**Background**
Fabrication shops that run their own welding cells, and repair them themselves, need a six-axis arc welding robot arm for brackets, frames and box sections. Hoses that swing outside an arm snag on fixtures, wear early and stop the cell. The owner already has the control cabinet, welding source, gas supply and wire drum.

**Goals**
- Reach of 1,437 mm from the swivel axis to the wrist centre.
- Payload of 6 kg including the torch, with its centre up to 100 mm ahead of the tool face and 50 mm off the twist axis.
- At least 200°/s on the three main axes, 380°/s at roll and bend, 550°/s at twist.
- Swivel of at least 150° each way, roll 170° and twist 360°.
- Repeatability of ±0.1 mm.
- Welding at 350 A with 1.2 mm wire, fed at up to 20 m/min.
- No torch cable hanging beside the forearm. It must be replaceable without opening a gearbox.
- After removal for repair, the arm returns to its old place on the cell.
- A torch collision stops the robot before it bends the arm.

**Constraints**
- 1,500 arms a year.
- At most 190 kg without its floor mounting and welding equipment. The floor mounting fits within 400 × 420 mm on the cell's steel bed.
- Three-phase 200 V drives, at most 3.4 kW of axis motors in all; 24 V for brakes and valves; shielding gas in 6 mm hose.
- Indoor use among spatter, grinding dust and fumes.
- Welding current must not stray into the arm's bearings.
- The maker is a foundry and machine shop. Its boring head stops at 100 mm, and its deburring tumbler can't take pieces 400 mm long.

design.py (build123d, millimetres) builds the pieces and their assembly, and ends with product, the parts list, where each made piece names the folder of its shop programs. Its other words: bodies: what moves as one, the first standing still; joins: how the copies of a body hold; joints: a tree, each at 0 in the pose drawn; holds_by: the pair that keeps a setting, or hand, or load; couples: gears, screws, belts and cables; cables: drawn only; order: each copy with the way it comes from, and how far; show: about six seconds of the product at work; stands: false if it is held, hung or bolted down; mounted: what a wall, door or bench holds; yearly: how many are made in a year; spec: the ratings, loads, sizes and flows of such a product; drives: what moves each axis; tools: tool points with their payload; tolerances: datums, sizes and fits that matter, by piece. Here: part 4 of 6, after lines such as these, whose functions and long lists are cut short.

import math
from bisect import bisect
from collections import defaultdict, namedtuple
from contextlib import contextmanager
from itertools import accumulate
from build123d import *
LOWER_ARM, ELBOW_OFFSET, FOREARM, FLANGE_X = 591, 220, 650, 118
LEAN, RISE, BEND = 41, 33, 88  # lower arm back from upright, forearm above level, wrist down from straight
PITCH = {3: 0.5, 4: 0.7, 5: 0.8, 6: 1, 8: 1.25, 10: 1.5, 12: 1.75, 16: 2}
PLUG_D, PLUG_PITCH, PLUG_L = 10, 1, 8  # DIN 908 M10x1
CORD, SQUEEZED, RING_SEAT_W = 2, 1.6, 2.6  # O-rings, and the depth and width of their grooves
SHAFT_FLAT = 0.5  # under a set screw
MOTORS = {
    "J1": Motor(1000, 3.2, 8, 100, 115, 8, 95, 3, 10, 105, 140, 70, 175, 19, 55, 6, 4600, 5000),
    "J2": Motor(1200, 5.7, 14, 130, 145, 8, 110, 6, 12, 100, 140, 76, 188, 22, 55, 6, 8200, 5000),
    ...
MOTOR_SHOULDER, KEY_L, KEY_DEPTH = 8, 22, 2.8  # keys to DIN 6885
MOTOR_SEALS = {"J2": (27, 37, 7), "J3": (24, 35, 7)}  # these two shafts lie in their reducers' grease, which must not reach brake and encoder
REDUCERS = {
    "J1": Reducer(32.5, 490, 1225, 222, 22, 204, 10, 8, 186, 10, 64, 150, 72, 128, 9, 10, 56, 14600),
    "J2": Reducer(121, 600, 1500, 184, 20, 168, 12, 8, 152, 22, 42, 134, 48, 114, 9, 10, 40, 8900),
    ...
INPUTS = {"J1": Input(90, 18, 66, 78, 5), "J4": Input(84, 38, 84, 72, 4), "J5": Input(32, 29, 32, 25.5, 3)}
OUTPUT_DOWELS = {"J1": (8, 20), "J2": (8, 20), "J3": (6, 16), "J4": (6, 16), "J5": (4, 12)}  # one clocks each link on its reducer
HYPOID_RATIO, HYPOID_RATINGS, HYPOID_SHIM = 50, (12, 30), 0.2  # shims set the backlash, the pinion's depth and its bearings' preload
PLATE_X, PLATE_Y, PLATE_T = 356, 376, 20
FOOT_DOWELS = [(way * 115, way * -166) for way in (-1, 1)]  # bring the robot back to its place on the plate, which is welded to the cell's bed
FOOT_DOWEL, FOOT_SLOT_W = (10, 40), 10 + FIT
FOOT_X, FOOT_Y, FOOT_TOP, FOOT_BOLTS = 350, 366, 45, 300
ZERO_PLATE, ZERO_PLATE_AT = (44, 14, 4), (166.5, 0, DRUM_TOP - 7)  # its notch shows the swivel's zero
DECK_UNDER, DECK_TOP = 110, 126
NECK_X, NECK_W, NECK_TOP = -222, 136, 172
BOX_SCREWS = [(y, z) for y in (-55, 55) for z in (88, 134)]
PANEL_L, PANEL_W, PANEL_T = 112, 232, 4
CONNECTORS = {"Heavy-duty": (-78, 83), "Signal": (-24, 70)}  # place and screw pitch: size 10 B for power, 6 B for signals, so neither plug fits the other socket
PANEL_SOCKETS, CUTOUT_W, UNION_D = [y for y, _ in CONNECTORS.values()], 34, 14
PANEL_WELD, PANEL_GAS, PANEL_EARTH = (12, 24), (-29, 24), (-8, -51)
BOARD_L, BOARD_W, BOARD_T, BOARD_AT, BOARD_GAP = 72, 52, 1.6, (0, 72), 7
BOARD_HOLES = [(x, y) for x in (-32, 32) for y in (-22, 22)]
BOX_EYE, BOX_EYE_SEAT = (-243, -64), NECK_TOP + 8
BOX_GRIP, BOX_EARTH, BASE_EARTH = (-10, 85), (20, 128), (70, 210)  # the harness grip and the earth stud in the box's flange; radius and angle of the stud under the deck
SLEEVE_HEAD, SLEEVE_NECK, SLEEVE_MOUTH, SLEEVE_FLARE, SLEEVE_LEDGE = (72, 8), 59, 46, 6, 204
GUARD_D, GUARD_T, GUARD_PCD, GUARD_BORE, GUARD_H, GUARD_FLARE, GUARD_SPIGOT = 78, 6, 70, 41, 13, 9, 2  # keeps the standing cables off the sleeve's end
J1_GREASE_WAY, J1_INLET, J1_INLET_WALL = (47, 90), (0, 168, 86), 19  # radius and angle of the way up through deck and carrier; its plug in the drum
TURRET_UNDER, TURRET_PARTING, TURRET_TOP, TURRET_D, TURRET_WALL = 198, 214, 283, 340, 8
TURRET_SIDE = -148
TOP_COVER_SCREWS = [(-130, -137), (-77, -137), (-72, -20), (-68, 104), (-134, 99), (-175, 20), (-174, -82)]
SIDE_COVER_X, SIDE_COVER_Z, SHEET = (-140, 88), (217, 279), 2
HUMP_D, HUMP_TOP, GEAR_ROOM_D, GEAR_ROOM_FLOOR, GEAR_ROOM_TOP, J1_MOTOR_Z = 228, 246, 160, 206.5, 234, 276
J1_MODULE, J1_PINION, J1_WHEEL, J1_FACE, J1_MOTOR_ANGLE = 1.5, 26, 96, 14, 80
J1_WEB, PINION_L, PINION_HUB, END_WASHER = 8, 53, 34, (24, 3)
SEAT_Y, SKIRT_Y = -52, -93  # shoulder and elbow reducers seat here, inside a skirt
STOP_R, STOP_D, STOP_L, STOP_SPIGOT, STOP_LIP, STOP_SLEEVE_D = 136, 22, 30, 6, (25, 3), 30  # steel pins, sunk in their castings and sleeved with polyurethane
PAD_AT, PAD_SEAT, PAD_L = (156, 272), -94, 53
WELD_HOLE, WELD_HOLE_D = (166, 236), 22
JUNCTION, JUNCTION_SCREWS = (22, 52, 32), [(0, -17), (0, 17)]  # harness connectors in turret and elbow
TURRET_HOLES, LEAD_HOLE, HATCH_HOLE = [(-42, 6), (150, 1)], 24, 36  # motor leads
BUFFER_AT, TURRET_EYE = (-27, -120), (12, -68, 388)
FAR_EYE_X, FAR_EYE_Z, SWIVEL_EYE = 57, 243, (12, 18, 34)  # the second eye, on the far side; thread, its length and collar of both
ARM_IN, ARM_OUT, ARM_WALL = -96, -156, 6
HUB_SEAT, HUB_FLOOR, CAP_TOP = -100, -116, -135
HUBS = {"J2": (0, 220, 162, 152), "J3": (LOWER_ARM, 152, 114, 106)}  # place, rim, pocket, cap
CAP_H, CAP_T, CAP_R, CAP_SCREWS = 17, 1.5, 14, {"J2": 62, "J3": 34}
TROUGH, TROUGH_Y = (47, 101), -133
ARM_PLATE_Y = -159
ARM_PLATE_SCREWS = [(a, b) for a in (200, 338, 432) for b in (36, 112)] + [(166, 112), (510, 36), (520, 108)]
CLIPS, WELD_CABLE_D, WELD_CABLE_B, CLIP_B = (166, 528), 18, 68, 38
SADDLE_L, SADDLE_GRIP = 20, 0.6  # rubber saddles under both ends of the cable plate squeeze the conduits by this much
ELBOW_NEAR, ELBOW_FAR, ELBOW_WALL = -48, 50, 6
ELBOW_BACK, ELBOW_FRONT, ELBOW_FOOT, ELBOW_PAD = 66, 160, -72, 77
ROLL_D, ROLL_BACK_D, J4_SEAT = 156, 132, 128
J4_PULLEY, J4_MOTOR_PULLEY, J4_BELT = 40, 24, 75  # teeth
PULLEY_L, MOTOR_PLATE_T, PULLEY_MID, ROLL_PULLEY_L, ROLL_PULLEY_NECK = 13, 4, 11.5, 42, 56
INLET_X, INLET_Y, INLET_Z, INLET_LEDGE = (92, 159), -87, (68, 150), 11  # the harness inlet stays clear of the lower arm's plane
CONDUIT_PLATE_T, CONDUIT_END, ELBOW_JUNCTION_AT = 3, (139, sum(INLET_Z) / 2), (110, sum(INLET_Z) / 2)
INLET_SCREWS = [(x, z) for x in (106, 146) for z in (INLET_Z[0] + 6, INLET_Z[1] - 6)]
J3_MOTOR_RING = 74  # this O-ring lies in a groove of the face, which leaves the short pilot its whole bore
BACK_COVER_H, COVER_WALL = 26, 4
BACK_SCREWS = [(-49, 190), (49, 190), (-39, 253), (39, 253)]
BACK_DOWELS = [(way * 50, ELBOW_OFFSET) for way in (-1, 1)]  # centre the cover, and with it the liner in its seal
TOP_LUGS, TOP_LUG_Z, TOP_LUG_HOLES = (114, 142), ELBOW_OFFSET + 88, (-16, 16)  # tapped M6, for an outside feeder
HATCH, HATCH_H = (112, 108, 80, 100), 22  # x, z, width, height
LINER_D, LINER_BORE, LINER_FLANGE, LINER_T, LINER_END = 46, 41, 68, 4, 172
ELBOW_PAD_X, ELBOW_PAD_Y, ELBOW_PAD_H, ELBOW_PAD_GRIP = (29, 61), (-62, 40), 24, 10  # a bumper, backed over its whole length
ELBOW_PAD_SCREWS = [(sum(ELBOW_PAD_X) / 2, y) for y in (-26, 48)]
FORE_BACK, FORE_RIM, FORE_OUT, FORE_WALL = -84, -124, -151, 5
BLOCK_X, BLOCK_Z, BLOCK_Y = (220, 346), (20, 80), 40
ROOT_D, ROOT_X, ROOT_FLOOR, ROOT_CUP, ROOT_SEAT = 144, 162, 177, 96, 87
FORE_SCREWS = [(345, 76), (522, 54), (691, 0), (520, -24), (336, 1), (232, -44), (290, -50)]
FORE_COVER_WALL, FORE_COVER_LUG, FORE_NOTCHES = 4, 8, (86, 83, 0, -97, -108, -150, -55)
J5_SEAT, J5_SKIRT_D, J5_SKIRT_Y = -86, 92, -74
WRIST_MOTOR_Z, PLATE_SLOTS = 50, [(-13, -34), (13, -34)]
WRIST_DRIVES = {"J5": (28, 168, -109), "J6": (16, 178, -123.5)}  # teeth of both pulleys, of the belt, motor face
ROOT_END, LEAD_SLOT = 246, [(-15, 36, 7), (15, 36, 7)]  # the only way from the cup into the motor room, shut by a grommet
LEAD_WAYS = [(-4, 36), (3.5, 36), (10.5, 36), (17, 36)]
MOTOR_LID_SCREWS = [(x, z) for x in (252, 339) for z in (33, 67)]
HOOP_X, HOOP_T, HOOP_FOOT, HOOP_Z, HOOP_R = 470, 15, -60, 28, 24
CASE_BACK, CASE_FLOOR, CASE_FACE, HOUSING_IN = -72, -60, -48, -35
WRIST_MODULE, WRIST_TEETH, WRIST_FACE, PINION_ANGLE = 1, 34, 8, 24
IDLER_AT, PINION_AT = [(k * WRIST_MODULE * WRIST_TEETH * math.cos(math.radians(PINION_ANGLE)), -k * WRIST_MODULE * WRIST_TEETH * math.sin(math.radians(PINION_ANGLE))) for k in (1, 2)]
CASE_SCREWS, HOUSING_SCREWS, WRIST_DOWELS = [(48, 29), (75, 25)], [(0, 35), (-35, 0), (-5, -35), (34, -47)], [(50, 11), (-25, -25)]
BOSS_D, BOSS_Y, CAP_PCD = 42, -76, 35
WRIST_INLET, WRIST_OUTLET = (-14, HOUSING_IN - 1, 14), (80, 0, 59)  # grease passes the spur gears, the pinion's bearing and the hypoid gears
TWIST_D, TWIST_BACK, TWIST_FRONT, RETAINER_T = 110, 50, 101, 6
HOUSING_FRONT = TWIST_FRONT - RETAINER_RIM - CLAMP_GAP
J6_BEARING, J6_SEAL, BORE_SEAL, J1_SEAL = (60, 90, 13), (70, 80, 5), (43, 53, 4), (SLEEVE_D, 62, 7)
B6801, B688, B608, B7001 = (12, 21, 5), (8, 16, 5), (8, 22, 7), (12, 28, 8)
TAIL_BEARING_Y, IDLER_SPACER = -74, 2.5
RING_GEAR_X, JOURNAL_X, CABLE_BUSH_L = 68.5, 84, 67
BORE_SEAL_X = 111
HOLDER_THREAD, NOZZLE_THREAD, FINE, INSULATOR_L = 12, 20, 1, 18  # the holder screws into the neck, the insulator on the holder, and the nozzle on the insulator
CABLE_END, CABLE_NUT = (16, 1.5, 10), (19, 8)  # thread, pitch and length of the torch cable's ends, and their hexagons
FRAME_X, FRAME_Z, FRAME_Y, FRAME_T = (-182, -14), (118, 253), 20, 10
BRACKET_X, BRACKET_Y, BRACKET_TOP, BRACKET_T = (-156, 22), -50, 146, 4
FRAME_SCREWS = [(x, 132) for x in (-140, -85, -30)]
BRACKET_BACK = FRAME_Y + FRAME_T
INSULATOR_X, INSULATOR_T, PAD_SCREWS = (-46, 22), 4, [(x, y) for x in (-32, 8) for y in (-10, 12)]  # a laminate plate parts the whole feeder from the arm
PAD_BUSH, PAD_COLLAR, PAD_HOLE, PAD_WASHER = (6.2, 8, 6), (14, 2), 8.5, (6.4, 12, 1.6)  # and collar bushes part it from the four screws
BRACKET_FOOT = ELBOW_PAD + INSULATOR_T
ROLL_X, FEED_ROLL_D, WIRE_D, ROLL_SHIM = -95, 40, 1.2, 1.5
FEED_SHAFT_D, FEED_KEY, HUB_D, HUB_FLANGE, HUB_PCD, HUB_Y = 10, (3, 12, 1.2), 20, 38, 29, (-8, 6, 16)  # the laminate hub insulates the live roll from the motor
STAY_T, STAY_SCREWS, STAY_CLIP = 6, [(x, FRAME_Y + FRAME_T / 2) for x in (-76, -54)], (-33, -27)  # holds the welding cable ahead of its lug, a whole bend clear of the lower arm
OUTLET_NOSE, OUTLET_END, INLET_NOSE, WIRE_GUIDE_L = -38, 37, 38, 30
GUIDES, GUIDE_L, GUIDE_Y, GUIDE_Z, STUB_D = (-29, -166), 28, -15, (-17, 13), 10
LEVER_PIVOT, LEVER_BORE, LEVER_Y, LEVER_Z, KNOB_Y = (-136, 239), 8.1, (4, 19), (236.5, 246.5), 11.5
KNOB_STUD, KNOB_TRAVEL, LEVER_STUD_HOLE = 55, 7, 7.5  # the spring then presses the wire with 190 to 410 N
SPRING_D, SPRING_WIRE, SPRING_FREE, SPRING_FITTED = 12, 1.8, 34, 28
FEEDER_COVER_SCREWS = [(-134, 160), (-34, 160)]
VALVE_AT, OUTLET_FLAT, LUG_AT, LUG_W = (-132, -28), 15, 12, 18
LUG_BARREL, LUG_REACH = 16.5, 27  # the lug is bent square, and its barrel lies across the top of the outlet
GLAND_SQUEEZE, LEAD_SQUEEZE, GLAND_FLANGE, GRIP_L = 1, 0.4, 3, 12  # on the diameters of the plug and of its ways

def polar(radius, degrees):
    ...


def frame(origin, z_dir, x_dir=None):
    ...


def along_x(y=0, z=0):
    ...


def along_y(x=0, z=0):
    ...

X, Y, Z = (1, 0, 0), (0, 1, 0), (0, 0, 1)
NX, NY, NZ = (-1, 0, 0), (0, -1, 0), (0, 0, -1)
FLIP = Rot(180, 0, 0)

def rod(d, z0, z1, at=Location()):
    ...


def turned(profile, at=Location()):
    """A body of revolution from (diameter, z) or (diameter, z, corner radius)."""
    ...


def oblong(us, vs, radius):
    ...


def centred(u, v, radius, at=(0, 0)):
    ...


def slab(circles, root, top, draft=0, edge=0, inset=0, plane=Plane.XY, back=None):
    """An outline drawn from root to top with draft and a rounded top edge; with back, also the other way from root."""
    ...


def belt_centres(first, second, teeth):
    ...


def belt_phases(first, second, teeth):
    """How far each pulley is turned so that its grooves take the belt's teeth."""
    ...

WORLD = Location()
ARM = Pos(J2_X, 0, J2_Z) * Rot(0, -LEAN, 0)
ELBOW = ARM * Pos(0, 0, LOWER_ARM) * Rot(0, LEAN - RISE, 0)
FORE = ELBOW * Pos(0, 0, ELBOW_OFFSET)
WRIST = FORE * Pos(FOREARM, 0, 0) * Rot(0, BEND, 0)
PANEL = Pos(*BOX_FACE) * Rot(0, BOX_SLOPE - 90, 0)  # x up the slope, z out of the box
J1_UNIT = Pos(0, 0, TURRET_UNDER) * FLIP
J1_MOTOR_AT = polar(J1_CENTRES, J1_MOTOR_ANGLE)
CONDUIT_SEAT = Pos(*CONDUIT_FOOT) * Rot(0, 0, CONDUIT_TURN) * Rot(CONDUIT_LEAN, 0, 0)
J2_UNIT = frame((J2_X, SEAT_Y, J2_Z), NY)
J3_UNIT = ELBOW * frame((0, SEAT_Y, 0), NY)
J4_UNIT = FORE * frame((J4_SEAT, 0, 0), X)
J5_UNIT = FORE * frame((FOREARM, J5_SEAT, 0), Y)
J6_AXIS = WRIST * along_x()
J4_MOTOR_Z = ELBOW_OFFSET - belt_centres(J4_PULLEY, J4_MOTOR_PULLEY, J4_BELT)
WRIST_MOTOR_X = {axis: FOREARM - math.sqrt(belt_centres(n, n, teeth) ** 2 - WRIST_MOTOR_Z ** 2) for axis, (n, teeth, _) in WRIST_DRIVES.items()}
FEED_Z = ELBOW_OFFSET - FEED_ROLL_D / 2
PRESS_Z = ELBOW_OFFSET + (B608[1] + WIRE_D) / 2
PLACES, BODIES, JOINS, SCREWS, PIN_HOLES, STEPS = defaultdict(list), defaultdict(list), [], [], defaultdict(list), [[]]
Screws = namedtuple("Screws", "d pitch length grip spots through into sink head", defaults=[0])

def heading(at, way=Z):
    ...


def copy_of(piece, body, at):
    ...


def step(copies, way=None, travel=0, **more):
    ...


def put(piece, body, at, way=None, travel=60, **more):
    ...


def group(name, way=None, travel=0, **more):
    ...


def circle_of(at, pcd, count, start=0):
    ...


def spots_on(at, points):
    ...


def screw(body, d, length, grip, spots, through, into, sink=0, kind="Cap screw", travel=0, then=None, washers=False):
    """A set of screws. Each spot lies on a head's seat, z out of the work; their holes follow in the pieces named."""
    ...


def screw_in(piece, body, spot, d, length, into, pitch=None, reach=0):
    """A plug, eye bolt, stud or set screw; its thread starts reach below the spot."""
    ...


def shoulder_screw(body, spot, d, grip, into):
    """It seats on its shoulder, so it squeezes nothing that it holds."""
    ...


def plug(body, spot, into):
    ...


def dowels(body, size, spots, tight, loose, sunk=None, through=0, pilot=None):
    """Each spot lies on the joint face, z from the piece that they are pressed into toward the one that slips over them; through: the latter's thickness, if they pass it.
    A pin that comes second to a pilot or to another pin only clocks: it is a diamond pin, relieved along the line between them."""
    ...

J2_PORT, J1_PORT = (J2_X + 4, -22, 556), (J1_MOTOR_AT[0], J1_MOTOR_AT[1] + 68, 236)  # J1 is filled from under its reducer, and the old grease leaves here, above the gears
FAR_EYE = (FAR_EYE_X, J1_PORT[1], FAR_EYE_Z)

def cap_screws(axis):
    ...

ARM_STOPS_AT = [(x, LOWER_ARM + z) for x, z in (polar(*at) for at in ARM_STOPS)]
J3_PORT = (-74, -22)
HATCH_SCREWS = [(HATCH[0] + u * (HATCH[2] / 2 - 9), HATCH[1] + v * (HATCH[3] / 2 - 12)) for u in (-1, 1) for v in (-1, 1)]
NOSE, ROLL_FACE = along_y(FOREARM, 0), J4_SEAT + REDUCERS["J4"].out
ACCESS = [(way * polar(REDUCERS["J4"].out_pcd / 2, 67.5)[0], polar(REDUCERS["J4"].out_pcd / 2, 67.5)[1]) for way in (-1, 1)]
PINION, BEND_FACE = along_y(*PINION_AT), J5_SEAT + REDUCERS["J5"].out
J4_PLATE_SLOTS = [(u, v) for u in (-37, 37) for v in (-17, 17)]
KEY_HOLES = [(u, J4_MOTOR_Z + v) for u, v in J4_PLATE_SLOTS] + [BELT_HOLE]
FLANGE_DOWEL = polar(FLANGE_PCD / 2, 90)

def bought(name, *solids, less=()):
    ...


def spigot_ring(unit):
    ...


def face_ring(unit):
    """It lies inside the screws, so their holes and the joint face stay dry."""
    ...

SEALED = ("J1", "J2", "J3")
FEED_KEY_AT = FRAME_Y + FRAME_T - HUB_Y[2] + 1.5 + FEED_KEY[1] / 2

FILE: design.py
def make_lead_grommet():
    """Slit, so that it goes round leads that have their plugs on; the wall lies above z = 0."""
    return bought(None, slab(LEAD_SLOT, 0, 6, inset=-0.2), slab(LEAD_SLOT, -2, 0, inset=-1.5), less=[rod(d, -2, 6, Pos(*at)) for d, at in zip((5, 6, 5, 6), LEAD_WAYS)])


def make_gas_valve():
    return bought("Gas valve", slab(centred(32, 30, 3), 0, 30), slab(centred(36, 26, 2), 30, 52), rod(14, -32, 32, along_x(0, 41)), less=[rod(6, -32, 32, along_x(0, 41))])


def make_conduit_coupling():
    return bought(None, turned([(5, -30), (24, -30), (28, -27), (28, -16), (26, -14), (28, -12), (28, -2), (24, 0), (PLUG_D, 0), (PLUG_D, PLUG_L), (5, PLUG_L)], FLIP))


def make_welding_lug():
    return bought("Welding lug", slab(oblong((-9, OUTLET_FLAT + LUG_BARREL + 1), (-LUG_W / 2, LUG_W / 2), 2), 0, 3), rod(LUG_BARREL, -LUG_REACH, 0, Pos(OUTLET_FLAT + LUG_BARREL / 2, 0)))


# ================================================================ assembly, from the base out
# Screws go in with medium thread lock, except the earth screws, the welding lug's, and those that touch plastics or rubber.
# Those in the reducers' outputs are class 12.9, on dry faces: M10 at 65 N m, M8 at 34 N m.
def joined(a, b, how):
    JOINS.append([a, b, how])


def put_o_ring(d, body, flange):
    """In the recess round a spigot; flange: the face that squeezes it, z along the spigot."""
    put(f"O-ring {d:g}x{CORD}", body, flange * Pos(0, 0, SQUEEZED - CORD / 2), heading(flange), 160)


def turn_between(a, b):
    """How far b is turned about a's z."""
    x, y, _ = heading(a.inverse() * b, X)
    return math.degrees(math.atan2(y, x))


def put_motor(size, body, rotor_body, at, turn=0):
    parts = [copy_of(f"{size} motor {part}", body, at) for part in ("stator", "brake", "encoder")]
    if size in MOTOR_SEALS:
        parts.append(copy_of(f"{size} motor seal", body, at * Pos(0, 0, MOTORS[size].pilot_h - MOTOR_SEALS[size][2])))
    rotor = copy_of(f"{size} motor rotor", rotor_body, at * Rot(0, 0, turn))
    step(parts + [rotor])
    if MOTORS[size].key:
        put("Parallel key", rotor_body, at * Rot(0, 0, turn) * Pos(MOTORS[size].shaft / 2 - 3.5, 0, MOTORS[size].shaft_l - 3 - KEY_L / 2), heading(at * Rot(0, 0, turn), X), 10)


def screw_motor(size, body, at, length, into):
    m = MOTORS[size]
    screw(body, m.screw, length, m.flange, circle_of(at * Pos(0, 0, -m.flange) * FLIP, m.pcd, 4, 45), [f"{size} motor stator"], into)

def put_cycloidal(axis, at, case_body, carrier_body, more=()):
    u = REDUCERS[axis]
    step([copy_of(f"{axis} reducer case", case_body, at), copy_of(f"{axis} reducer carrier", carrier_body, at), copy_of(f"{axis} reducer discs", carrier_body, at), *more])
    put(f"O-ring {spigot_ring(u):g}x{CORD}", case_body, at * Pos(0, 0, -5), heading(at, NZ), u.spigot)
    put(f"O-ring {face_ring(u):g}x{CORD}", carrier_body, at * Pos(0, 0, u.out - SQUEEZED + CORD / 2), heading(at), 6)


def screw_case(axis, body, at, length, into, start=15):
    u = REDUCERS[axis]
    screw(body, u.screw, length, u.flange, circle_of(at * Pos(0, 0, u.flange), u.pcd, u.count, start), [f"{axis} reducer case"], into)


def output_of(axis):
    return f"{axis} reducer {'carrier' if axis in SEALED else 'output'}"


def dowel_output(axis, body, at, link, angle):
    """No anvil reaches the back of a reducer's output, so the pin is pressed into the bare casting, and the output slips over it."""
    u = REDUCERS[axis]
    dowels(body, OUTPUT_DOWELS[axis], [at * Pos(*polar(u.out_pcd / 2, angle), u.out) * FLIP], link, output_of(axis), pilot=at)


def screw_output(axis, body, at, length, grip, through, sink=0, start=0, washers=False):
    u = REDUCERS[axis]
    screw(body, u.out_screw, length, grip, circle_of(at * Pos(0, 0, u.out + grip), u.out_pcd, u.out_count, start), [through], output_of(axis), sink, washers=washers)


def put_stop(name, body, at, into, pin="Stop bush", buffer="Stop sleeve", length=STOP_L, screw_l=40):
    """The buffer goes over the spigot, so the pin's lip keeps it on."""
    with group(name, heading(at), STOP_SPIGOT + 4):
        joined(put(pin, body, at), put(buffer, body, at, heading(at, NZ), length + STOP_SPIGOT), "press")
    screw(body, 10, screw_l, length - 10 + STOP_SPIGOT, [at * Pos(0, 0, length - 10)], [], into, 10)


def screw_input(axis, body, at, length, grip, through, sink=0):
    end = INPUTS[axis]
    screw(body, end.screw, length, grip, circle_of(at * Pos(0, 0, -end.face - grip) * FLIP, end.pcd, 6), [through], f"{axis} reducer input", sink)


def put_inline_drive(axis, unit, body, housing, length):
    """A motor with its input gear, in line with a cycloidal reducer."""
    at, m = unit * Pos(0, 0, SEAT_Y) * Rot(0, 0, MOTOR_TURN[axis]), MOTORS[axis]
    if axis == "J3":
        put(f"O-ring {J3_MOTOR_RING}x{CORD}", body, at * Pos(0, 0, SQUEEZED - CORD / 2), heading(at, NZ), 60)
    with group(f"{axis} drive", heading(unit, NZ), 130):
        put_motor(axis, body, f"{axis} rotor", at)
        if axis == "J2":
            put_o_ring(m.pilot, body, at)
        put(f"{axis} reducer input", f"{axis} rotor", unit * Rot(0, 0, MOTOR_TURN[axis]), heading(unit), 60)
        screw(f"{axis} rotor", 6, 30, 18, [at * Pos(0, 0, m.shaft_l + 18)], [], f"{axis} motor rotor", 50)
    screw_motor(axis, body, at, length, housing)
    return at


def put_bearing(name, inner_body, outer_body, at, way, travel=20):
    return step([copy_of(f"{name} inner ring", inner_body, at), copy_of(f"{name} outer ring", outer_body, at)], way, travel)


def put_pulley(piece, body, at, bore, way):
    put(piece, body, at, way, 25)
    spot = at * frame((bore / 2 - SHAFT_FLAT + 5, 0, 0), X)
    SCREWS.append(Screws(4, PITCH[4], 3.1, 0, [spot], [], piece if len(PLACES[piece]) == 1 else None, 0))
    put("Set screw M4x5", body, spot, heading(spot), 30)


def put_earth(at, length, into):
    """A stud of its own, on a face that is kept bare of paint."""
    put("Toothed washer", "base", at, heading(at), 10)
    put("Earth terminal", "base", at * Pos(0, 0, 1), heading(at), 25)
    screw("base", 4, length, 2, [at * Pos(0, 0, 2)], [], into)


def facing(link, way, *xyz):
    return link * frame(xyz, way)


MOTOR_TURN = {"J2": -90, "J3": 90}
MOTOR_AT = {}

# ---- swivel: sleeve and reducer go into the turret from below, and the carrier onto the base's deck
SLEEVE_GRIP, BOX_GRIP_AT = Pos(0, 0, SLEEVE_LEDGE), frame((NECK_X, *BOX_GRIP), X, NZ)
BASE_STUD, BOX_STUD = Pos(*polar(*BASE_EARTH), DECK_UNDER) * Rot(0, 0, 180) * FLIP, frame((NECK_X, *BOX_EARTH), X, NZ)
put("Base", "base", WORLD)
dowel_output("J1", "base", J1_UNIT, "Base", 190)
with group("turret", Z, 120):
    put("Turret", "turret", WORLD)
    with group("sleeve", NZ, 60):
        sleeve = put("Swivel sleeve", "turret", WORLD)
        joined(put("Harness grip", "turret", SLEEVE_GRIP, Z, 60), sleeve, "press")
    joined(sleeve, "Turret-1", "press")  # with retaining compound, which also keeps the grease in
    with group("J1 reducer", NZ, 130):
        put_cycloidal("J1", J1_UNIT, "turret", "base", [copy_of("J1 reducer input", "J1 input", J1_UNIT)])
        put("Centre gear", "J1 input", Pos(0, 0, TURRET_UNDER + INPUTS["J1"].face) * Rot(0, 0, J1_MOTOR_ANGLE), Z, 20)
        screw_input("J1", "J1 input", J1_UNIT, 14, J1_WEB, "Centre gear")
    screw_case("J1", "turret", J1_UNIT, 35, "Turret", -J1_MOTOR_ANGLE - 18)
    put_stop("swivel stop", "turret", Pos(STOP_R, 0, TURRET_UNDER) * FLIP, "Turret")
screw_output("J1", "base", J1_UNIT, 30, DECK_TOP - DECK_UNDER, "Base", start=10)
joined(put("Swivel seal", "base", Pos(0, 0, DECK_UNDER + GUARD_SPIGOT), NZ, 110), "Base-1", "press")
GREASE_ELBOW, GREASE_FITTING = Pos(*polar(*J1_GREASE_WAY), DECK_UNDER) * Rot(0, 0, J1_GREASE_WAY[1]) * FLIP, facing(WORLD, NY, J1_INLET[0], J1_INLET[1] - J1_INLET_WALL, J1_INLET[2])
screw_in("Grease elbow", "base", GREASE_ELBOW, PLUG_D, 6, "Base", PLUG_PITCH)
screw_in("Screw plug", "base", facing(WORLD, Y, *J1_INLET), PLUG_D, J1_INLET_WALL, "Base", PLUG_PITCH)
put("Grease fitting", "base", GREASE_FITTING, path=[[0, -10, 0], [0, 0, -80]])
GUARD = Pos(0, 0, DECK_UNDER)
put("Cable guard", "base", GUARD, NZ, 110)
screw("base", 4, 12, GUARD_T, circle_of(GUARD * Pos(0, 0, -GUARD_T) * FLIP, GUARD_PCD, 4, 45), ["Cable guard"], "Base")
put_earth(BASE_STUD, 10, "Base")
with group("base plate", NZ, 30):
    put("Base plate", "base", WORLD)
    for at, holed in zip(FOOT_DOWELS, ("Base", None)):
        dowels("base", FOOT_DOWEL, [Pos(*at, PLATE_T)], "Base plate", holed, through=FOOT_TOP - PLATE_T + 1)
for x, y in [(u * FOOT_BOLTS / 2, v * FOOT_BOLTS / 2) for u in (-1, 1) for v in (-1, 1)]:
    put("Washer M16", "base", Pos(x, y, FOOT_TOP - 1), path=[[0, 0, 20], [x, y, 0]])
    screw("base", 16, 45, FOOT_TOP + 2 - PLATE_T, [Pos(x, y, FOOT_TOP + 2)], ["Base"], "Base plate", then=[[x, y, 0]])
put("Zero plate", "base", facing(WORLD, X, *ZERO_PLATE_AT), X, 10)
screw("base", 5, 12, ZERO_PLATE[2], spots_on(facing(WORLD, X, *ZERO_PLATE_AT) * Pos(0, 0, ZERO_PLATE[2]), [(-14, 0), (14, 0)]), ["Zero plate"], "Base")

MOTOR_AT["J1"] = Pos(*J1_MOTOR_AT, J1_MOTOR_Z) * Rot(0, 0, J1_MOTOR_ANGLE + 90) * FLIP
with group("J1 drive", Z, 80):
    PINION_TURN = -90 + 180 / J1_PINION
    put_motor("J1", "turret", "J1 rotor", MOTOR_AT["J1"], PINION_TURN)
    put("Swivel pinion", "J1 rotor", MOTOR_AT["J1"] * Pos(0, 0, MOTOR_SHOULDER) * Rot(0, 0, PINION_TURN), NZ, 55)
    put("End washer", "J1 rotor", MOTOR_AT["J1"] * Pos(0, 0, MOTOR_SHOULDER + PINION_L - 5.5), NZ, 10)
    screw("J1 rotor", 6, 16, END_WASHER[1] + 0.5, [MOTOR_AT["J1"] * Pos(0, 0, MOTOR_SHOULDER + PINION_L - 5.5 + END_WASHER[1])], [], "J1 motor rotor")
screw_motor("J1", "turret", MOTOR_AT["J1"], 25, "Turret")  # on liquid gasket; it stands above the grease
plug("turret", facing(WORLD, Y, *J1_PORT), "Turret")

# ---- connector box
with group("connector box", NX, 30):
    box = put("Connector box", "base", WORLD)
    joined(put("Harness grip", "base", BOX_GRIP_AT, X, GRIP_L + 4), box, "press")
    put_earth(BOX_STUD, 10, "Connector box")
screw("base", 8, 25, 11, [facing(WORLD, NX, NECK_X - 11, y, z) for y, z in BOX_SCREWS], ["Connector box"], "Base", 1, travel=170)
screw_in("Eye bolt", "base", Pos(*BOX_EYE, BOX_EYE_SEAT), 10, 17, "Connector box")
PANEL_TOP = PANEL * Pos(0, 0, PANEL_T)
BOARD = PANEL * Pos(*BOARD_AT, -BOARD_GAP) * FLIP
with group("connector plate", heading(PANEL), 50):
    put("Connector plate", "base", PANEL)
    for kind, (y, pitch) in CONNECTORS.items():
        put(f"{kind} socket", "base", PANEL_TOP * Pos(0, y), heading(PANEL), 25)
        screw("base", 4, 10, 5, spots_on(PANEL_TOP * Pos(0, y, 5), [(u * pitch / 2, v) for u in (-1, 1) for v in (-16, 16)]), [f"{kind} socket"], "Connector plate")
    put("Welding socket", "base", PANEL_TOP * Pos(*PANEL_WELD), heading(PANEL), 30)
    screw("base", 4, 10, 5, spots_on(PANEL_TOP * Pos(*PANEL_WELD, 5), [(-19, 0), (19, 0)]), ["Welding socket"], "Connector plate")
    screw_in("Gas inlet", "base", PANEL_TOP * Pos(*PANEL_GAS), UNION_D, 18, "Connector plate", FINE)
    EARTH = PANEL * Pos(*PANEL_EARTH) * FLIP
    put_earth(EARTH, 6, "Connector plate")
    step([copy_of("Board spacer", "base", spot) for spot in spots_on(BOARD * Pos(0, 0, -BOARD_GAP), BOARD_HOLES)], heading(BOARD), 10)
    put("Battery board", "base", BOARD, heading(BOARD), 20)
    screw("base", 3, 12, BOARD_T + BOARD_GAP, spots_on(BOARD * Pos(0, 0, BOARD_T), BOARD_HOLES), [], "Connector plate")
screw("base", 5, 12, PANEL_T, spots_on(PANEL_TOP, [(u, v) for u in (-49, 49) for v in (-108, 8, 108)]), ["Connector plate"], "Connector box", kind="Button screw")
step([copy_of(f"{kind} plug", "base", PANEL_TOP * Pos(0, y)) for kind, (y, _) in CONNECTORS.items()], heading(PANEL), 30)

# ---- turret fittings and shoulder
TURRET_JUNCTION = Pos(-112, -20, TURRET_TOP)
with group("top cover", Z, 45):
    put("Turret top cover", "turret", Pos(0, 0, TURRET_TOP))
    put("Harness connector", "turret", TURRET_JUNCTION, NZ, 10)
    screw("turret", 4, 10, SHEET, spots_on(TURRET_JUNCTION * Pos(0, 0, SHEET), JUNCTION_SCREWS), ["Turret top cover"], "Harness connector", kind="Button screw")
joined(put("Conduit grommet", "turret", CONDUIT_SEAT, heading(CONDUIT_SEAT), 10), "Turret-1", "press")
screw("turret", 4, 8, SHEET, spots_on(Pos(0, 0, TURRET_TOP + SHEET), TOP_COVER_SCREWS), ["Turret top cover"], "Turret")
SIDE_COVER = facing(WORLD, NY, 0, TURRET_SIDE, 0)
put("Turret side cover", "turret", SIDE_COVER, NY, 20)
screw("turret", 4, 8, SHEET, spots_on(SIDE_COVER * Pos(0, 0, SHEET), [(x, z) for x in (SIDE_COVER_X[0] + 8, sum(SIDE_COVER_X) / 2, SIDE_COVER_X[1] - 8) for z in (SIDE_COVER_Z[0] + 7, SIDE_COVER_Z[1] - 7)]),
      ["Turret side cover"], "Turret", kind="Button screw")
TURRET_GLANDS = [Pos(*at, TURRET_TOP - 2) for at in TURRET_HOLES]
for grommet in step([copy_of("Turret grommet", "turret", at) for at in TURRET_GLANDS], Z, 15):
    joined(grommet, "Turret-1", "press")
screw_in("Rubber buffer", "turret", Pos(*BUFFER_AT, TURRET_TOP), 8, 12, "Turret")
put_stop("shoulder stop", "turret", facing(WORLD, NY, PAD_AT[0], PAD_SEAT, PAD_AT[1]), "Turret", "Stop post", "Shoulder pad", PAD_L, 65)
WELD_SLEEVE = facing(WORLD, NY, WELD_HOLE[0], -84, WELD_HOLE[1])
joined(put("Cable sleeve", "turret", WELD_SLEEVE, NY, 30), "Turret-1", "press")
# The robot is hoisted folded right back, by a three-leg sling on these two eyes and the one on the connector box, which stand round its centre of mass.
for spot in (facing(WORLD, NX, *TURRET_EYE), facing(WORLD, Y, *FAR_EYE)):
    screw_in("Swivel eye", "turret", spot * Rot(0, 0, 90), *SWIVEL_EYE[:2], "Turret")
screw_in("Grease nipple", "turret", Pos(*J2_PORT), PLUG_D, 5.5, "Turret", PLUG_PITCH)
with group("J2 reducer", NY, 80):
    put_cycloidal("J2", J2_UNIT, "turret", "lower arm")
screw_case("J2", "turret", J2_UNIT, 35, "Turret")
MOTOR_AT["J2"] = put_inline_drive("J2", J2_UNIT, "turret", "Turret", 25)
with group("lower arm", NY, 30):
    put("Lower arm", "lower arm", ARM)
    for axis, unit in (("J2", J2_UNIT), ("J3", J3_UNIT)):
        dowel_output(axis, "lower arm", unit, "Lower arm", 180)
screw_output("J2", "lower arm", J2_UNIT, 35, HUB_SEAT - HUB_FLOOR, "Lower arm", 1, washers=True)
for name, (x, z) in zip(("front elbow stop", "back elbow stop"), ARM_STOPS_AT):
    put_stop(name, "lower arm", facing(ARM, Y, x, ARM_IN, z), "Lower arm", screw_l=45)

# ---- elbow
with group("elbow", Y, 60):
    put("Elbow housing", "elbow", ELBOW)
    with group("J3 reducer", NY, 80):
        put_cycloidal("J3", J3_UNIT, "elbow", "lower arm")
    screw_case("J3", "elbow", J3_UNIT, 30, "Elbow housing")
    MOTOR_AT["J3"] = put_inline_drive("J3", J3_UNIT, "elbow", "Elbow housing", 16)
    INLET_FACE = facing(ELBOW, NY, 0, INLET_Y, 0)
    ELBOW_JUNCTION = INLET_FACE * Pos(*ELBOW_JUNCTION_AT)
    with group("conduit plate", NY, 40):
        plate = put("Conduit plate", "elbow", INLET_FACE)
        joined(put("Conduit grommet", "elbow", INLET_FACE * Pos(*CONDUIT_END, CONDUIT_PLATE_T) * Rot(0, 0, 90), NY, 10), plate, "press")
        put("Harness connector", "elbow", ELBOW_JUNCTION, Y, 10)
        screw("elbow", 4, 10, CONDUIT_PLATE_T, spots_on(ELBOW_JUNCTION * Pos(0, 0, CONDUIT_PLATE_T), JUNCTION_SCREWS), ["Conduit plate"], None, kind="Button screw")
    screw("elbow", 4, 12, CONDUIT_PLATE_T, spots_on(INLET_FACE * Pos(0, 0, CONDUIT_PLATE_T), INLET_SCREWS), ["Conduit plate"], "Elbow housing", kind="Button screw")
    plug("elbow", facing(ELBOW, NX, *J3_PORT, 0), "Elbow housing")
    SCREWS.append(Screws(6, PITCH[6], 9, 0, [ELBOW * Pos(x, y, TOP_LUG_Z) for x in TOP_LUGS for y in TOP_LUG_HOLES], [], "Elbow housing", 0))
    UNDER_ELBOW = facing(ELBOW, NZ, 0, 0, ELBOW_FOOT)
    put("Elbow pad", "elbow", UNDER_ELBOW, heading(UNDER_ELBOW), 20)
    for spot in spots_on(UNDER_ELBOW * Pos(0, 0, ELBOW_PAD_GRIP), ELBOW_PAD_SCREWS):
        shoulder_screw("elbow", spot, 6, ELBOW_PAD_GRIP, "Elbow housing")
screw_output("J3", "lower arm", J3_UNIT, 35, HUB_SEAT - HUB_FLOOR, "Lower arm", 1, washers=True)
for axis, cap in (("J2", "Shoulder cap"), ("J3", "Elbow cap")):
    plug("lower arm", facing(ARM, NY, 0, HUB_FLOOR, HUBS[axis][0]), "Lower arm")
    put(cap, "lower arm", facing(ARM, Y, 0, CAP_TOP, HUBS[axis][0]), NY, 50)
    screw("lower arm", 4, 10, CAP_T, [facing(ARM, NY, x, CAP_TOP, z) for x, z in cap_screws(axis)], [cap], "Lower arm", kind="Button screw")
ARM_FACE = facing(ARM, NY, 0, ARM_PLATE_Y, 0)
with group("cable plate", NY, 20):
    plate = put("Cable plate", "lower arm", ARM_FACE)
    for saddle in step([copy_of("Conduit saddle", "lower arm", ARM * Pos(-sum(TROUGH) / 2, ARM_PLATE_Y, a - SADDLE_L / 2)) for a in CLIPS], Y, 10):
        joined(saddle, plate, "glue")
screw("lower arm", 5, 12, SHEET, spots_on(ARM_FACE * Pos(0, 0, SHEET), [(-b, a) for a, b in ARM_PLATE_SCREWS]), ["Cable plate"], "Lower arm", kind="Button screw")
for a in CLIPS:
    put("Cable clip", "lower arm", ARM_FACE * Pos(-CLIP_B, a, SHEET), NY, 20)
    screw("lower arm", 5, 12, SHEET + 1.5, [ARM_FACE * Pos(-CLIP_B, a, SHEET + 1.5)], ["Cable plate"] + ["Cable clip"] * (a == CLIPS[0]), "Lower arm", kind="Button screw")

# ---- roll
FORWARD, BACKWARD = heading(ELBOW, X), heading(ELBOW, NX)
J4_BELT_AT = ELBOW * frame((ELBOW_BACK - PULLEY_MID, 0, ELBOW_OFFSET), NX, NZ)
J4_PHASES = belt_phases(J4_PULLEY, J4_MOTOR_PULLEY, J4_BELT)
with group("J4 reducer", FORWARD, 130):
    step([copy_of("J4 reducer case", "elbow", J4_UNIT), copy_of("J4 reducer output", "forearm", J4_UNIT), copy_of("J4 reducer input", "J4 input", J4_UNIT)])
    put("Roll pulley", "J4 input", J4_BELT_AT * Pos(0, 0, ELBOW_BACK - PULLEY_MID - J4_SEAT + INPUTS["J4"].face) * Rot(0, 0, J4_PHASES[0]), BACKWARD, 10)
    screw_input("J4", "J4 input", J4_UNIT, 12, 6, "Roll pulley")
screw_case("J4", "elbow", J4_UNIT, 20, "Elbow housing")
J4_PLATE = facing(ELBOW, NX, ELBOW_BACK, 0, J4_MOTOR_Z)
MOTOR_AT["J4"] = J4_PLATE
J4_WHEEL = J4_BELT_AT * Pos(ELBOW_OFFSET - J4_MOTOR_Z, 0) * Rot(0, 0, J4_PHASES[1])
with group("J4 drive", BACKWARD, 100):
    put_motor("J4", "elbow", "J4 rotor", J4_PLATE, turn_between(J4_PLATE, J4_WHEEL))
    put("Roll motor plate", "elbow", J4_PLATE, BACKWARD, 25)
    screw_motor("J4", "elbow", J4_PLATE, 10, "Roll motor plate")
    put_pulley("Roll motor pulley", "J4 rotor", J4_WHEEL, MOTORS["J4"].shaft, BACKWARD)
screw("elbow", 5, 12, MOTOR_PLATE_T, spots_on(J4_PLATE * Pos(0, 0, MOTOR_PLATE_T), J4_PLATE_SLOTS), [], "Elbow housing")
put("Roll belt", "elbow", J4_BELT_AT, in_place="wound")  # endless: it is laid on with the motor slid inward, then tightened
dowels("elbow", (4, 12), [facing(ELBOW, NX, ELBOW_BACK, y, z) for y, z in BACK_DOWELS], "Elbow housing", "Elbow back cover")
put("Elbow back cover", "elbow", ELBOW, BACKWARD, 30)
screw("elbow", 5, 25, 16, [facing(ELBOW, NX, ELBOW_BACK - 16, y, z) for y, z in BACK_SCREWS], ["Elbow back cover"], "Elbow housing", 10)
for hole_plug in step([copy_of("Hole plug", "elbow", facing(ELBOW, NX, ELBOW_BACK - BACK_COVER_H, y, z)) for y, z in KEY_HOLES], BACKWARD, 8):
    joined(hole_plug, "Elbow back cover-1", "press")
LINER = facing(ELBOW, X, ELBOW_BACK - BACK_COVER_H - 2, 0, ELBOW_OFFSET)
put("Roll liner", "elbow", LINER, BACKWARD, 145)
screw("elbow", 4, 10, LINER_T, circle_of(LINER * Pos(0, 0, -LINER_T) * FLIP, LINER_FLANGE - 11, 3, 90), ["Roll liner"], "Elbow back cover", kind="Button screw")
put("Elbow hatch", "elbow", ELBOW, Y, 20)
HATCH_GLAND = facing(ELBOW, Y, HATCH[0], ELBOW_FAR + HATCH_H, HATCH[1])
joined(put("Hatch grommet", "elbow", HATCH_GLAND, Y, 12), "Elbow hatch-1", "press")
screw("elbow", 4, 12, 6, [facing(ELBOW, Y, x, ELBOW_FAR + 6, z) for x, z in HATCH_SCREWS], ["Elbow hatch"], "Elbow housing", 1)

# ---- forearm and bend
with group("forearm", FORWARD, 30):
    forearm = put("Forearm", "forearm", FORE)
    dowel_output("J4", "forearm", J4_UNIT, "Forearm", 270)
    joined(put("Liner seal", "forearm", facing(FORE, X, ROLL_FACE, 0, 0), BACKWARD, 10), forearm, "press")
ROOT_SPOTS = circle_of(FORE * along_x() * Pos(0, 0, ROOT_FLOOR), REDUCERS["J4"].out_pcd, REDUCERS["J4"].out_count, 67.5)
for spots, way in ((ROOT_SPOTS[:2], {"then": [heading(FORE, (0, 0, -35)), heading(FORE, (250, 0, 0))]}), (ROOT_SPOTS[2:], {"travel": 250})):
    screw("forearm", 6, 25, ROOT_FLOOR - ROLL_FACE, spots, ["Forearm"], "J4 reducer output", **way)
for y, z in ACCESS:
    plug("forearm", facing(FORE, X, BLOCK_X[1] - 2, y, z), "Forearm")
LEAD_GROMMET_WAY = [heading(FORE, way) for way in ((-9, 0, 0), (0, 0, -LEAD_SLOT[0][1]), (150, 0, 0))]
joined(put("Lead grommet", "forearm", FORE * along_x() * Pos(0, 0, BLOCK_X[0]), path=LEAD_GROMMET_WAY), "Forearm-1", "press")
put("Cable hoop", "forearm", facing(FORE, X, HOOP_X - HOOP_T / 2, 0, HOOP_Z), Y, 20)
screw("forearm", 5, 40, HOOP_FOOT - FORE_BACK + 4, [facing(FORE, NY, HOOP_X, FORE_BACK - 4, HOOP_Z + v) for v in (-12, 12)], ["Forearm"], "Cable hoop", 1)
BELT_AT, PHASES = {}, {}
for axis, (teeth, belt_teeth, face) in WRIST_DRIVES.items():
    BELT_AT[axis] = FORE * frame((FOREARM, face - PULLEY_MID, 0), NY, (WRIST_MOTOR_X[axis] - FOREARM, 0, WRIST_MOTOR_Z))
    PHASES[axis] = belt_phases(teeth, teeth, belt_teeth)
BEND_PULLEY = BELT_AT["J5"] * Pos(0, 0, WRIST_DRIVES["J5"][2] - PULLEY_MID - J5_SEAT + INPUTS["J5"].face) * Rot(0, 0, PHASES["J5"][0])

# ---- the wrist is built and run in on the bench with its reducer, and goes on and comes off as one
# Liquid gasket closes the split of its two castings, the pinion cap, the retainer, and the seats of the screw heads in the gear pocket.
GEARS = [WRIST * along_y(*at) * Rot(0, 0, PINION_ANGLE + k % 2 * 180 / WRIST_TEETH) for k, at in enumerate(((0, 0), IDLER_AT, PINION_AT))]
PINION_CAP = facing(WRIST, Y, PINION_AT[0], BOSS_Y, PINION_AT[1])
TWIST_WHEEL = BELT_AT["J6"] * Rot(0, 0, PHASES["J6"][0])
OUTWARD, INWARD = heading(WRIST, X), heading(WRIST, NX)
with group("wrist", Y, 75):
    step([copy_of("J5 reducer case", "forearm", J5_UNIT), copy_of("J5 reducer output", "wrist", J5_UNIT), copy_of("J5 reducer input", "J5 input", J5_UNIT)])
    put("Bend pulley", "J5 input", BEND_PULLEY, NY, 20)
    screw_input("J5", "J5 input", J5_UNIT, 12, 7.5, "Bend pulley", 4)
    with group("wrist arm", Y, 20):
        put("Wrist arm", "wrist", WRIST)
        dowel_output("J5", "wrist", J5_UNIT, "Wrist arm", BEND + PINION_ANGLE + 180)
        joined(put("Twist shaft seal", "wrist", facing(WRIST, Y, 0, BEND_FACE + 0.3, 0), NY, 12), "Wrist arm-1", "press")  # its lip faces the gears
    screw_output("J5", "wrist", J5_UNIT, 12, 5.5, "Wrist arm", 4, BEND + PINION_ANGLE + 22.5)
    with group("twist shaft", Y, 110):
        shaft = put("Twist shaft", "J6 shaft", TWIST_WHEEL * Pos(0, 0, WRIST_DRIVES["J6"][2] - PULLEY_MID - CASE_FACE))
        inner, outer = put_bearing("Bearing 6801", "J6 shaft", "wrist", GEARS[0] * Pos(0, 0, CASE_FLOOR - B6801[2]), Y)
        joined(inner, shaft, "press"), joined(outer, "Wrist arm-1", "press")
        joined(put("Wrist gear", "J6 shaft", GEARS[0] * Pos(0, 0, CASE_FLOOR), Y, 15), shaft, "press")
    inner, outer = put_bearing("Bearing 688", "J6 shaft", "J5 input", BEND_PULLEY * Pos(0, 0, 12 - B688[2]), NY, 25)
    joined(inner, shaft, "press"), joined(outer, "Bend pulley-1", "press")
    pin = put("Dowel 8x20", "wrist", GEARS[1] * Pos(0, 0, CASE_FLOOR - 9), Y, 25)
    joined(pin, "Wrist arm-1", "press")
    put("Idler spacer", "wrist", GEARS[1] * Pos(0, 0, CASE_FLOOR), Y, 15)
    with group("idler", Y, 20):
        put("Idler gear", "J6 idler", GEARS[1] * Pos(0, 0, CASE_FLOOR + 1))
        inner, outer = put_bearing("Bearing 688", "wrist", "J6 idler", GEARS[1] * Pos(0, 0, CASE_FLOOR + IDLER_SPACER), Y)
        joined(inner, pin, "press"), joined(outer, "Idler gear-1", "press")
    with group("hypoid pinion", Y, 40):  # its two angular contact bearings stand face to face
        pinion = put("Hypoid pinion", "J6 pinion", GEARS[2])
        joined(put("Wrist gear", "J6 pinion", GEARS[2] * Pos(0, 0, CASE_FLOOR), Y, 55), pinion, "press")
        for at, way, travel in ((Pos(0, 0, CASE_FACE), Y, 45), (Pos(0, 0, TAIL_BEARING_Y + B7001[2]) * FLIP, NY, 12)):
            joined(put_bearing("Bearing 7001", "J6 pinion", "wrist", GEARS[2] * at, way, travel)[0], pinion, "press")
    put("Pinion shim", "wrist", GEARS[2] * Pos(0, 0, CASE_FACE + B7001[2]), Y, 35)
    dowels("wrist", (4, 12), [facing(WRIST, Y, x, CASE_FACE, z) for x, z in WRIST_DOWELS], "Wrist arm", "Wrist housing", 7)
    put("Wrist housing", "wrist", WRIST, Y, 50)
    screw("wrist", 5, 16, 7, [facing(WRIST, Y, x, CASE_FACE + 7, z) for x, z in HOUSING_SCREWS], ["Wrist housing"], "Wrist arm", 6)
    screw("wrist", 5, 25, 17, [facing(WRIST, NY, x, CASE_FACE - 17, z) for x, z in CASE_SCREWS], ["Wrist arm"], "Wrist housing", 8)
    put("Pinion shim", "wrist", GEARS[2] * Pos(0, 0, TAIL_BEARING_Y - HYPOID_SHIM), NY, 10)
    put("Pinion cap", "wrist", PINION_CAP, NY, 10)
    screw("wrist", 3, 10, 3, circle_of(PINION_CAP * Pos(0, 0, -3) * FLIP, CAP_PCD, 4, 45 - PINION_ANGLE), ["Pinion cap"], "Wrist arm", kind="Cover screw")
    with group("flange", OUTWARD, 45):
        put("Tool flange", "flange", J6_AXIS)
        joined(put("Bore seal", "flange", J6_AXIS * Pos(0, 0, BORE_SEAL_X + BORE_SEAL[2]) * FLIP, OUTWARD, 10), "Tool flange-1", "press")
        with group("retainer", INWARD, 30):
            put("Bearing retainer", "wrist", J6_AXIS * Pos(0, 0, TWIST_FRONT))
            joined(put("Twist seal", "wrist", J6_AXIS * Pos(0, 0, TWIST_FRONT + RETAINER_T) * FLIP, OUTWARD, 10), "Bearing retainer-1", "press")
        put_bearing("Crossed roller bearing", "flange", "wrist", J6_AXIS * Pos(0, 0, TWIST_FRONT - J6_BEARING[2]), INWARD, 25)
        put("Hypoid shim", "flange", J6_AXIS * Pos(0, 0, TWIST_FRONT - J6_BEARING[2] - HYPOID_SHIM), INWARD, 10)
        put("Hypoid ring gear", "flange", J6_AXIS, INWARD, 10)
        screw("flange", 3, 20, 12.5, circle_of(J6_AXIS * Pos(0, 0, JOURNAL_X - 12) * FLIP, 52.5, 6), ["Hypoid ring gear"], "Tool flange", 4)
    screw("wrist", 3, 12, TWIST_FRONT + 3 - HOUSING_FRONT, circle_of(J6_AXIS * Pos(0, 0, TWIST_FRONT + 3), TWIST_D - 10, 6, 30), ["Bearing retainer"], "Wrist housing", 3)
    joined(put("Cable bush", "wrist", J6_AXIS * Pos(0, 0, TWIST_BACK), INWARD, CABLE_BUSH_L + 2), "Wrist housing-1", "press")
    plug("wrist", facing(WRIST, Y, *WRIST_INLET), "Wrist housing")
    plug("wrist", facing(WRIST, Z, *WRIST_OUTLET), "Wrist housing")
screw("forearm", REDUCERS["J5"].screw, 16, 10, circle_of(J5_UNIT * Pos(0, 0, -10) * FLIP, REDUCERS["J5"].pcd, REDUCERS["J5"].count, 22.5), ["Forearm"], "J5 reducer case", 2)

# ---- wrist motors and belts
for axis, (teeth, belt_teeth, face) in WRIST_DRIVES.items():
    at = MOTOR_AT[axis] = facing(FORE, NY, WRIST_MOTOR_X[axis], face, WRIST_MOTOR_Z)
    size, pulley = {"J5": ("J5", "Bend motor pulley"), "J6": ("Wrist", "Twist pulley")}[axis]
    wheel = BELT_AT[axis] * Pos(belt_centres(teeth, teeth, belt_teeth), 0) * Rot(0, 0, PHASES[axis][1])
    with group(f"{axis} drive", NY, 160):
        put_motor(size, "forearm", f"{axis} rotor", at, turn_between(at, wheel))
        put("Wrist motor plate", "forearm", at, NY, 25)
        screw_motor(size, "forearm", at, 10, "Wrist motor plate" if axis == "J5" else None)
        put_pulley(pulley, f"{axis} rotor", wheel, MOTORS[size].shaft, NY)
    screw("forearm", 5, 12, MOTOR_PLATE_T, spots_on(at * Pos(0, 0, MOTOR_PLATE_T), PLATE_SLOTS), [], "Forearm")
    if axis == "J6":
        put_pulley(pulley, "J6 shaft", TWIST_WHEEL, B688[0], NY)
    put({"J5": "Bend belt", "J6": "Twist belt"}[axis], "forearm", BELT_AT[axis], in_place="wound")  # laid on and tightened like the roll belt
put("Forearm cover", "forearm", FORE, NY, 30)
screw("forearm", 4, 16, FORE_COVER_LUG, [facing(FORE, NY, x, FORE_RIM - FORE_COVER_LUG, z) for x, z in FORE_SCREWS], ["Forearm cover"], "Forearm", kind="Cover screw")
put("Motor lid", "forearm", facing(FORE, NY, 0, BLOCK_Y + SHEET, 0), Y, 20)
screw("forearm", 4, 8, SHEET, [facing(FORE, Y, x, BLOCK_Y + SHEET, z) for x, z in MOTOR_LID_SCREWS], ["Motor lid"], "Forearm", kind="Button screw")

# ---- wire feeder
UP = heading(ELBOW)
put("Feeder insulator", "elbow", ELBOW, UP, 20)
put("Feeder bracket", "elbow", ELBOW, UP, 20)

PAD_SPOTS, PAD_STACK = spots_on(ELBOW * Pos(0, 0, BRACKET_FOOT + BRACKET_T), PAD_SCREWS), PAD_COLLAR[1] + PAD_WASHER[2]
for piece, z in (("Insulating bush", 0), ("Washer M6", PAD_COLLAR[1])):
    step([copy_of(piece, "elbow", spot * Pos(0, 0, z)) for spot in PAD_SPOTS], UP, 12)
screw("elbow", 6, 25, INSULATOR_T + BRACKET_T + PAD_STACK, [spot * Pos(0, 0, PAD_STACK) for spot in PAD_SPOTS], [], "Elbow housing")
VALVE = ELBOW * Pos(*VALVE_AT, BRACKET_FOOT + BRACKET_T)
put("Gas valve", "elbow", VALVE, UP, 20)
screw("elbow", 4, 12, BRACKET_T, spots_on(VALVE * Pos(0, 0, -BRACKET_T) * FLIP, [(-9, 0), (9, 0)]), ["Feeder bracket"], "Gas valve")
FRAME = facing(ELBOW, NY, 0, FRAME_Y + FRAME_T, 0)
FEED_MOTOR = FRAME * Pos(ROLL_X, FEED_Z)
GUIDE_AT = [ELBOW * Pos(x, 0, ELBOW_OFFSET) for x in GUIDES]
OUTLET, INLET = GUIDE_AT[0] * frame((GUIDE_L / 2, 0, 0), X), GUIDE_AT[1] * frame((-GUIDE_L / 2, 0, 0), X)
with group("feeder", UP, 140):
    put("Feeder frame", "elbow", FRAME)
    step([copy_of("Feed motor case", "elbow", FEED_MOTOR), copy_of("Feed motor shaft", "feed roll", FEED_MOTOR)], Y, 45)
    screw("elbow", 5, 20, FRAME_T, circle_of(FEED_MOTOR * Pos(0, 0, FRAME_T), 56, 4, 45), ["Feeder frame"], "Feed motor case")
    for at in GUIDE_AT:
        put("Guide block", "elbow", at, NY, 20)
        screw("elbow", 4, 20, FRAME_T, [facing(at, Y, u, FRAME_Y + FRAME_T, -10) for u in (-8, 8)], ["Feeder frame"], "Guide block" if at is GUIDE_AT[0] else None)
    put("Wire outlet", "elbow", OUTLET, FORWARD, 40)
    for piece, z in (("Washer M10", GUIDE_L), ("Outlet nut", GUIDE_L + 2)):
        put(piece, "elbow", OUTLET * Pos(0, 0, -z) * FLIP, path=[heading(ELBOW, (-12, 0, 0)), heading(ELBOW, (0, -40, 0))])
    screw_in("Set screw M5x10", "elbow", facing(GUIDE_AT[0], NY, 0, GUIDE_Y + SHAFT_FLAT, 0), 5, 9.7, "Guide block", reach=-SHAFT_FLAT)
    screw_in("Torch cable end", "elbow", OUTLET * Pos(0, 0, OUTLET_END), CABLE_END[0], CABLE_END[2], "Wire outlet", CABLE_END[1])
    GAS_PORT, LUG = OUTLET * frame((0, -OUTLET_FLAT, 10), NY), OUTLET * frame((OUTLET_FLAT, 0, LUG_AT), X, Y)
    screw_in("Gas fitting", "elbow", GAS_PORT, 5, 5, "Wire outlet")
    put("Welding lug", "elbow", LUG, Y, 50)
    put("Spring washer", "elbow", LUG * Pos(0, 0, 3), Y, 10)
    screw("elbow", 6, 12, 5, [LUG * Pos(0, 0, 5)], ["Welding lug"], "Wire outlet")
    put("Wire inlet", "elbow", INLET, BACKWARD, 45)
    screw_in("Conduit coupling", "elbow", INLET * Pos(0, 0, -28) * FLIP, PLUG_D, PLUG_L, "Wire inlet", PLUG_PITCH)
    put("Set screw M5x10", "elbow", facing(GUIDE_AT[1], NY, 0, GUIDE_Y, 0), NY, 15)
    for nose, holder in ((OUTLET * Pos(0, 0, OUTLET_NOSE) * FLIP, "Wire outlet"), (INLET * Pos(0, 0, INLET_NOSE), "Wire inlet")):
        SCREWS.append(Screws(6, PITCH[6], 8, 0, [nose], [], holder, 0))
        put("Wire guide", "elbow", nose, path=[heading(nose, (0, 0, 9)), heading(ELBOW, (0, -40, 0))])
    ROLL_AT = facing(ELBOW, Y, ROLL_X, 0, FEED_Z)
    put("Feed key", "feed roll", FEED_MOTOR * Pos(FEED_SHAFT_D / 2 - 1.8, 0, FEED_KEY_AT), FORWARD, 10)
    put("Roll hub", "feed roll", ROLL_AT, NY, 30)
    put("Hub washer", "feed roll", ROLL_AT * Pos(0, 0, HUB_Y[0]) * FLIP, NY, 10)
    screw("feed roll", 4, 12, 1.5, [ROLL_AT * Pos(0, 0, HUB_Y[0] - 1) * FLIP], [], "Feed motor shaft")
    put("Feed roll", "feed roll", ROLL_AT, NY, 30)
    screw("feed roll", 4, 20, 2 * HUB_Y[1], circle_of(ROLL_AT * Pos(0, 0, -HUB_Y[1]) * FLIP, HUB_PCD, 3, 60), ["Feed roll"], "Roll hub")
    # The lever swings on its screw and rests on the wire, under the spring; it is drawn fast to the elbow
    with group("pressure lever", NY, 40):
        put("Pressure lever", "elbow", ELBOW)
        PRESSURE_ROLL = facing(ELBOW, NY, ROLL_X, LEVER_Y[0] - ROLL_SHIM, PRESS_Z)
        put("Roll shim", "elbow", PRESSURE_ROLL * Pos(0, 0, -ROLL_SHIM), NY, 10)
        put_bearing("Pressure roll", "elbow", "pressure roll", PRESSURE_ROLL, NY, 10)
        screw("elbow", 8, 20, B608[2] + ROLL_SHIM, [PRESSURE_ROLL * Pos(0, 0, B608[2])], [], "Pressure lever")
    shoulder_screw("elbow", facing(ELBOW, NY, LEVER_PIVOT[0], LEVER_Y[0], LEVER_PIVOT[1]), 8, FRAME_Y - LEVER_Y[0], "Feeder frame")
    put("Pressure spring", "elbow", ELBOW * Pos(GUIDES[0], KNOB_Y, LEVER_Z[1]), UP, 10)
    screw_in("Knob", "elbow", ELBOW * Pos(GUIDES[0], KNOB_Y, LEVER_Z[1] + SPRING_FITTED), 6, KNOB_STUD + KNOB_TRAVEL, "Guide block", reach=LEVER_Z[1] + SPRING_FITTED - ELBOW_OFFSET - GUIDE_Z[1])
screw("elbow", 6, 12, BRACKET_T, [facing(ELBOW, Y, x, BRACKET_BACK + BRACKET_T, z) for x, z in FRAME_SCREWS], ["Feeder bracket"], "Feeder frame")
put("Feeder cover", "elbow", ELBOW, NY, 70)
screw("elbow", 4, 10, 3, [facing(ELBOW, NY, x, FRAME_Y - 3, z) for x, z in FEEDER_COVER_SCREWS], [], "Feeder frame", 60)
STAY = ELBOW * Pos(0, 0, FRAME_Z[1])
STAY_LOOP = STAY * frame((*STAY_CLIP, 0), NZ, NX)
with group("cable stay", NY, 100):
    put("Cable stay", "elbow", STAY)
    put("Cable clip", "elbow", STAY_LOOP, heading(STAY_LOOP), 10)
    screw("elbow", 5, 8, 1.5, [STAY_LOOP * Pos(0, 0, 1.5)], [], "Cable stay", kind="Button screw")
screw("elbow", 5, 16, STAY_T, spots_on(STAY * Pos(0, 0, STAY_T), STAY_SCREWS), ["Cable stay"], "Feeder frame")

# ---- torch
joined(put("Dowel 4x12", "flange", J6_AXIS * Pos(*FLANGE_DOWEL, FLANGE_X - 6), OUTWARD, 12), "Tool flange-1", "press")
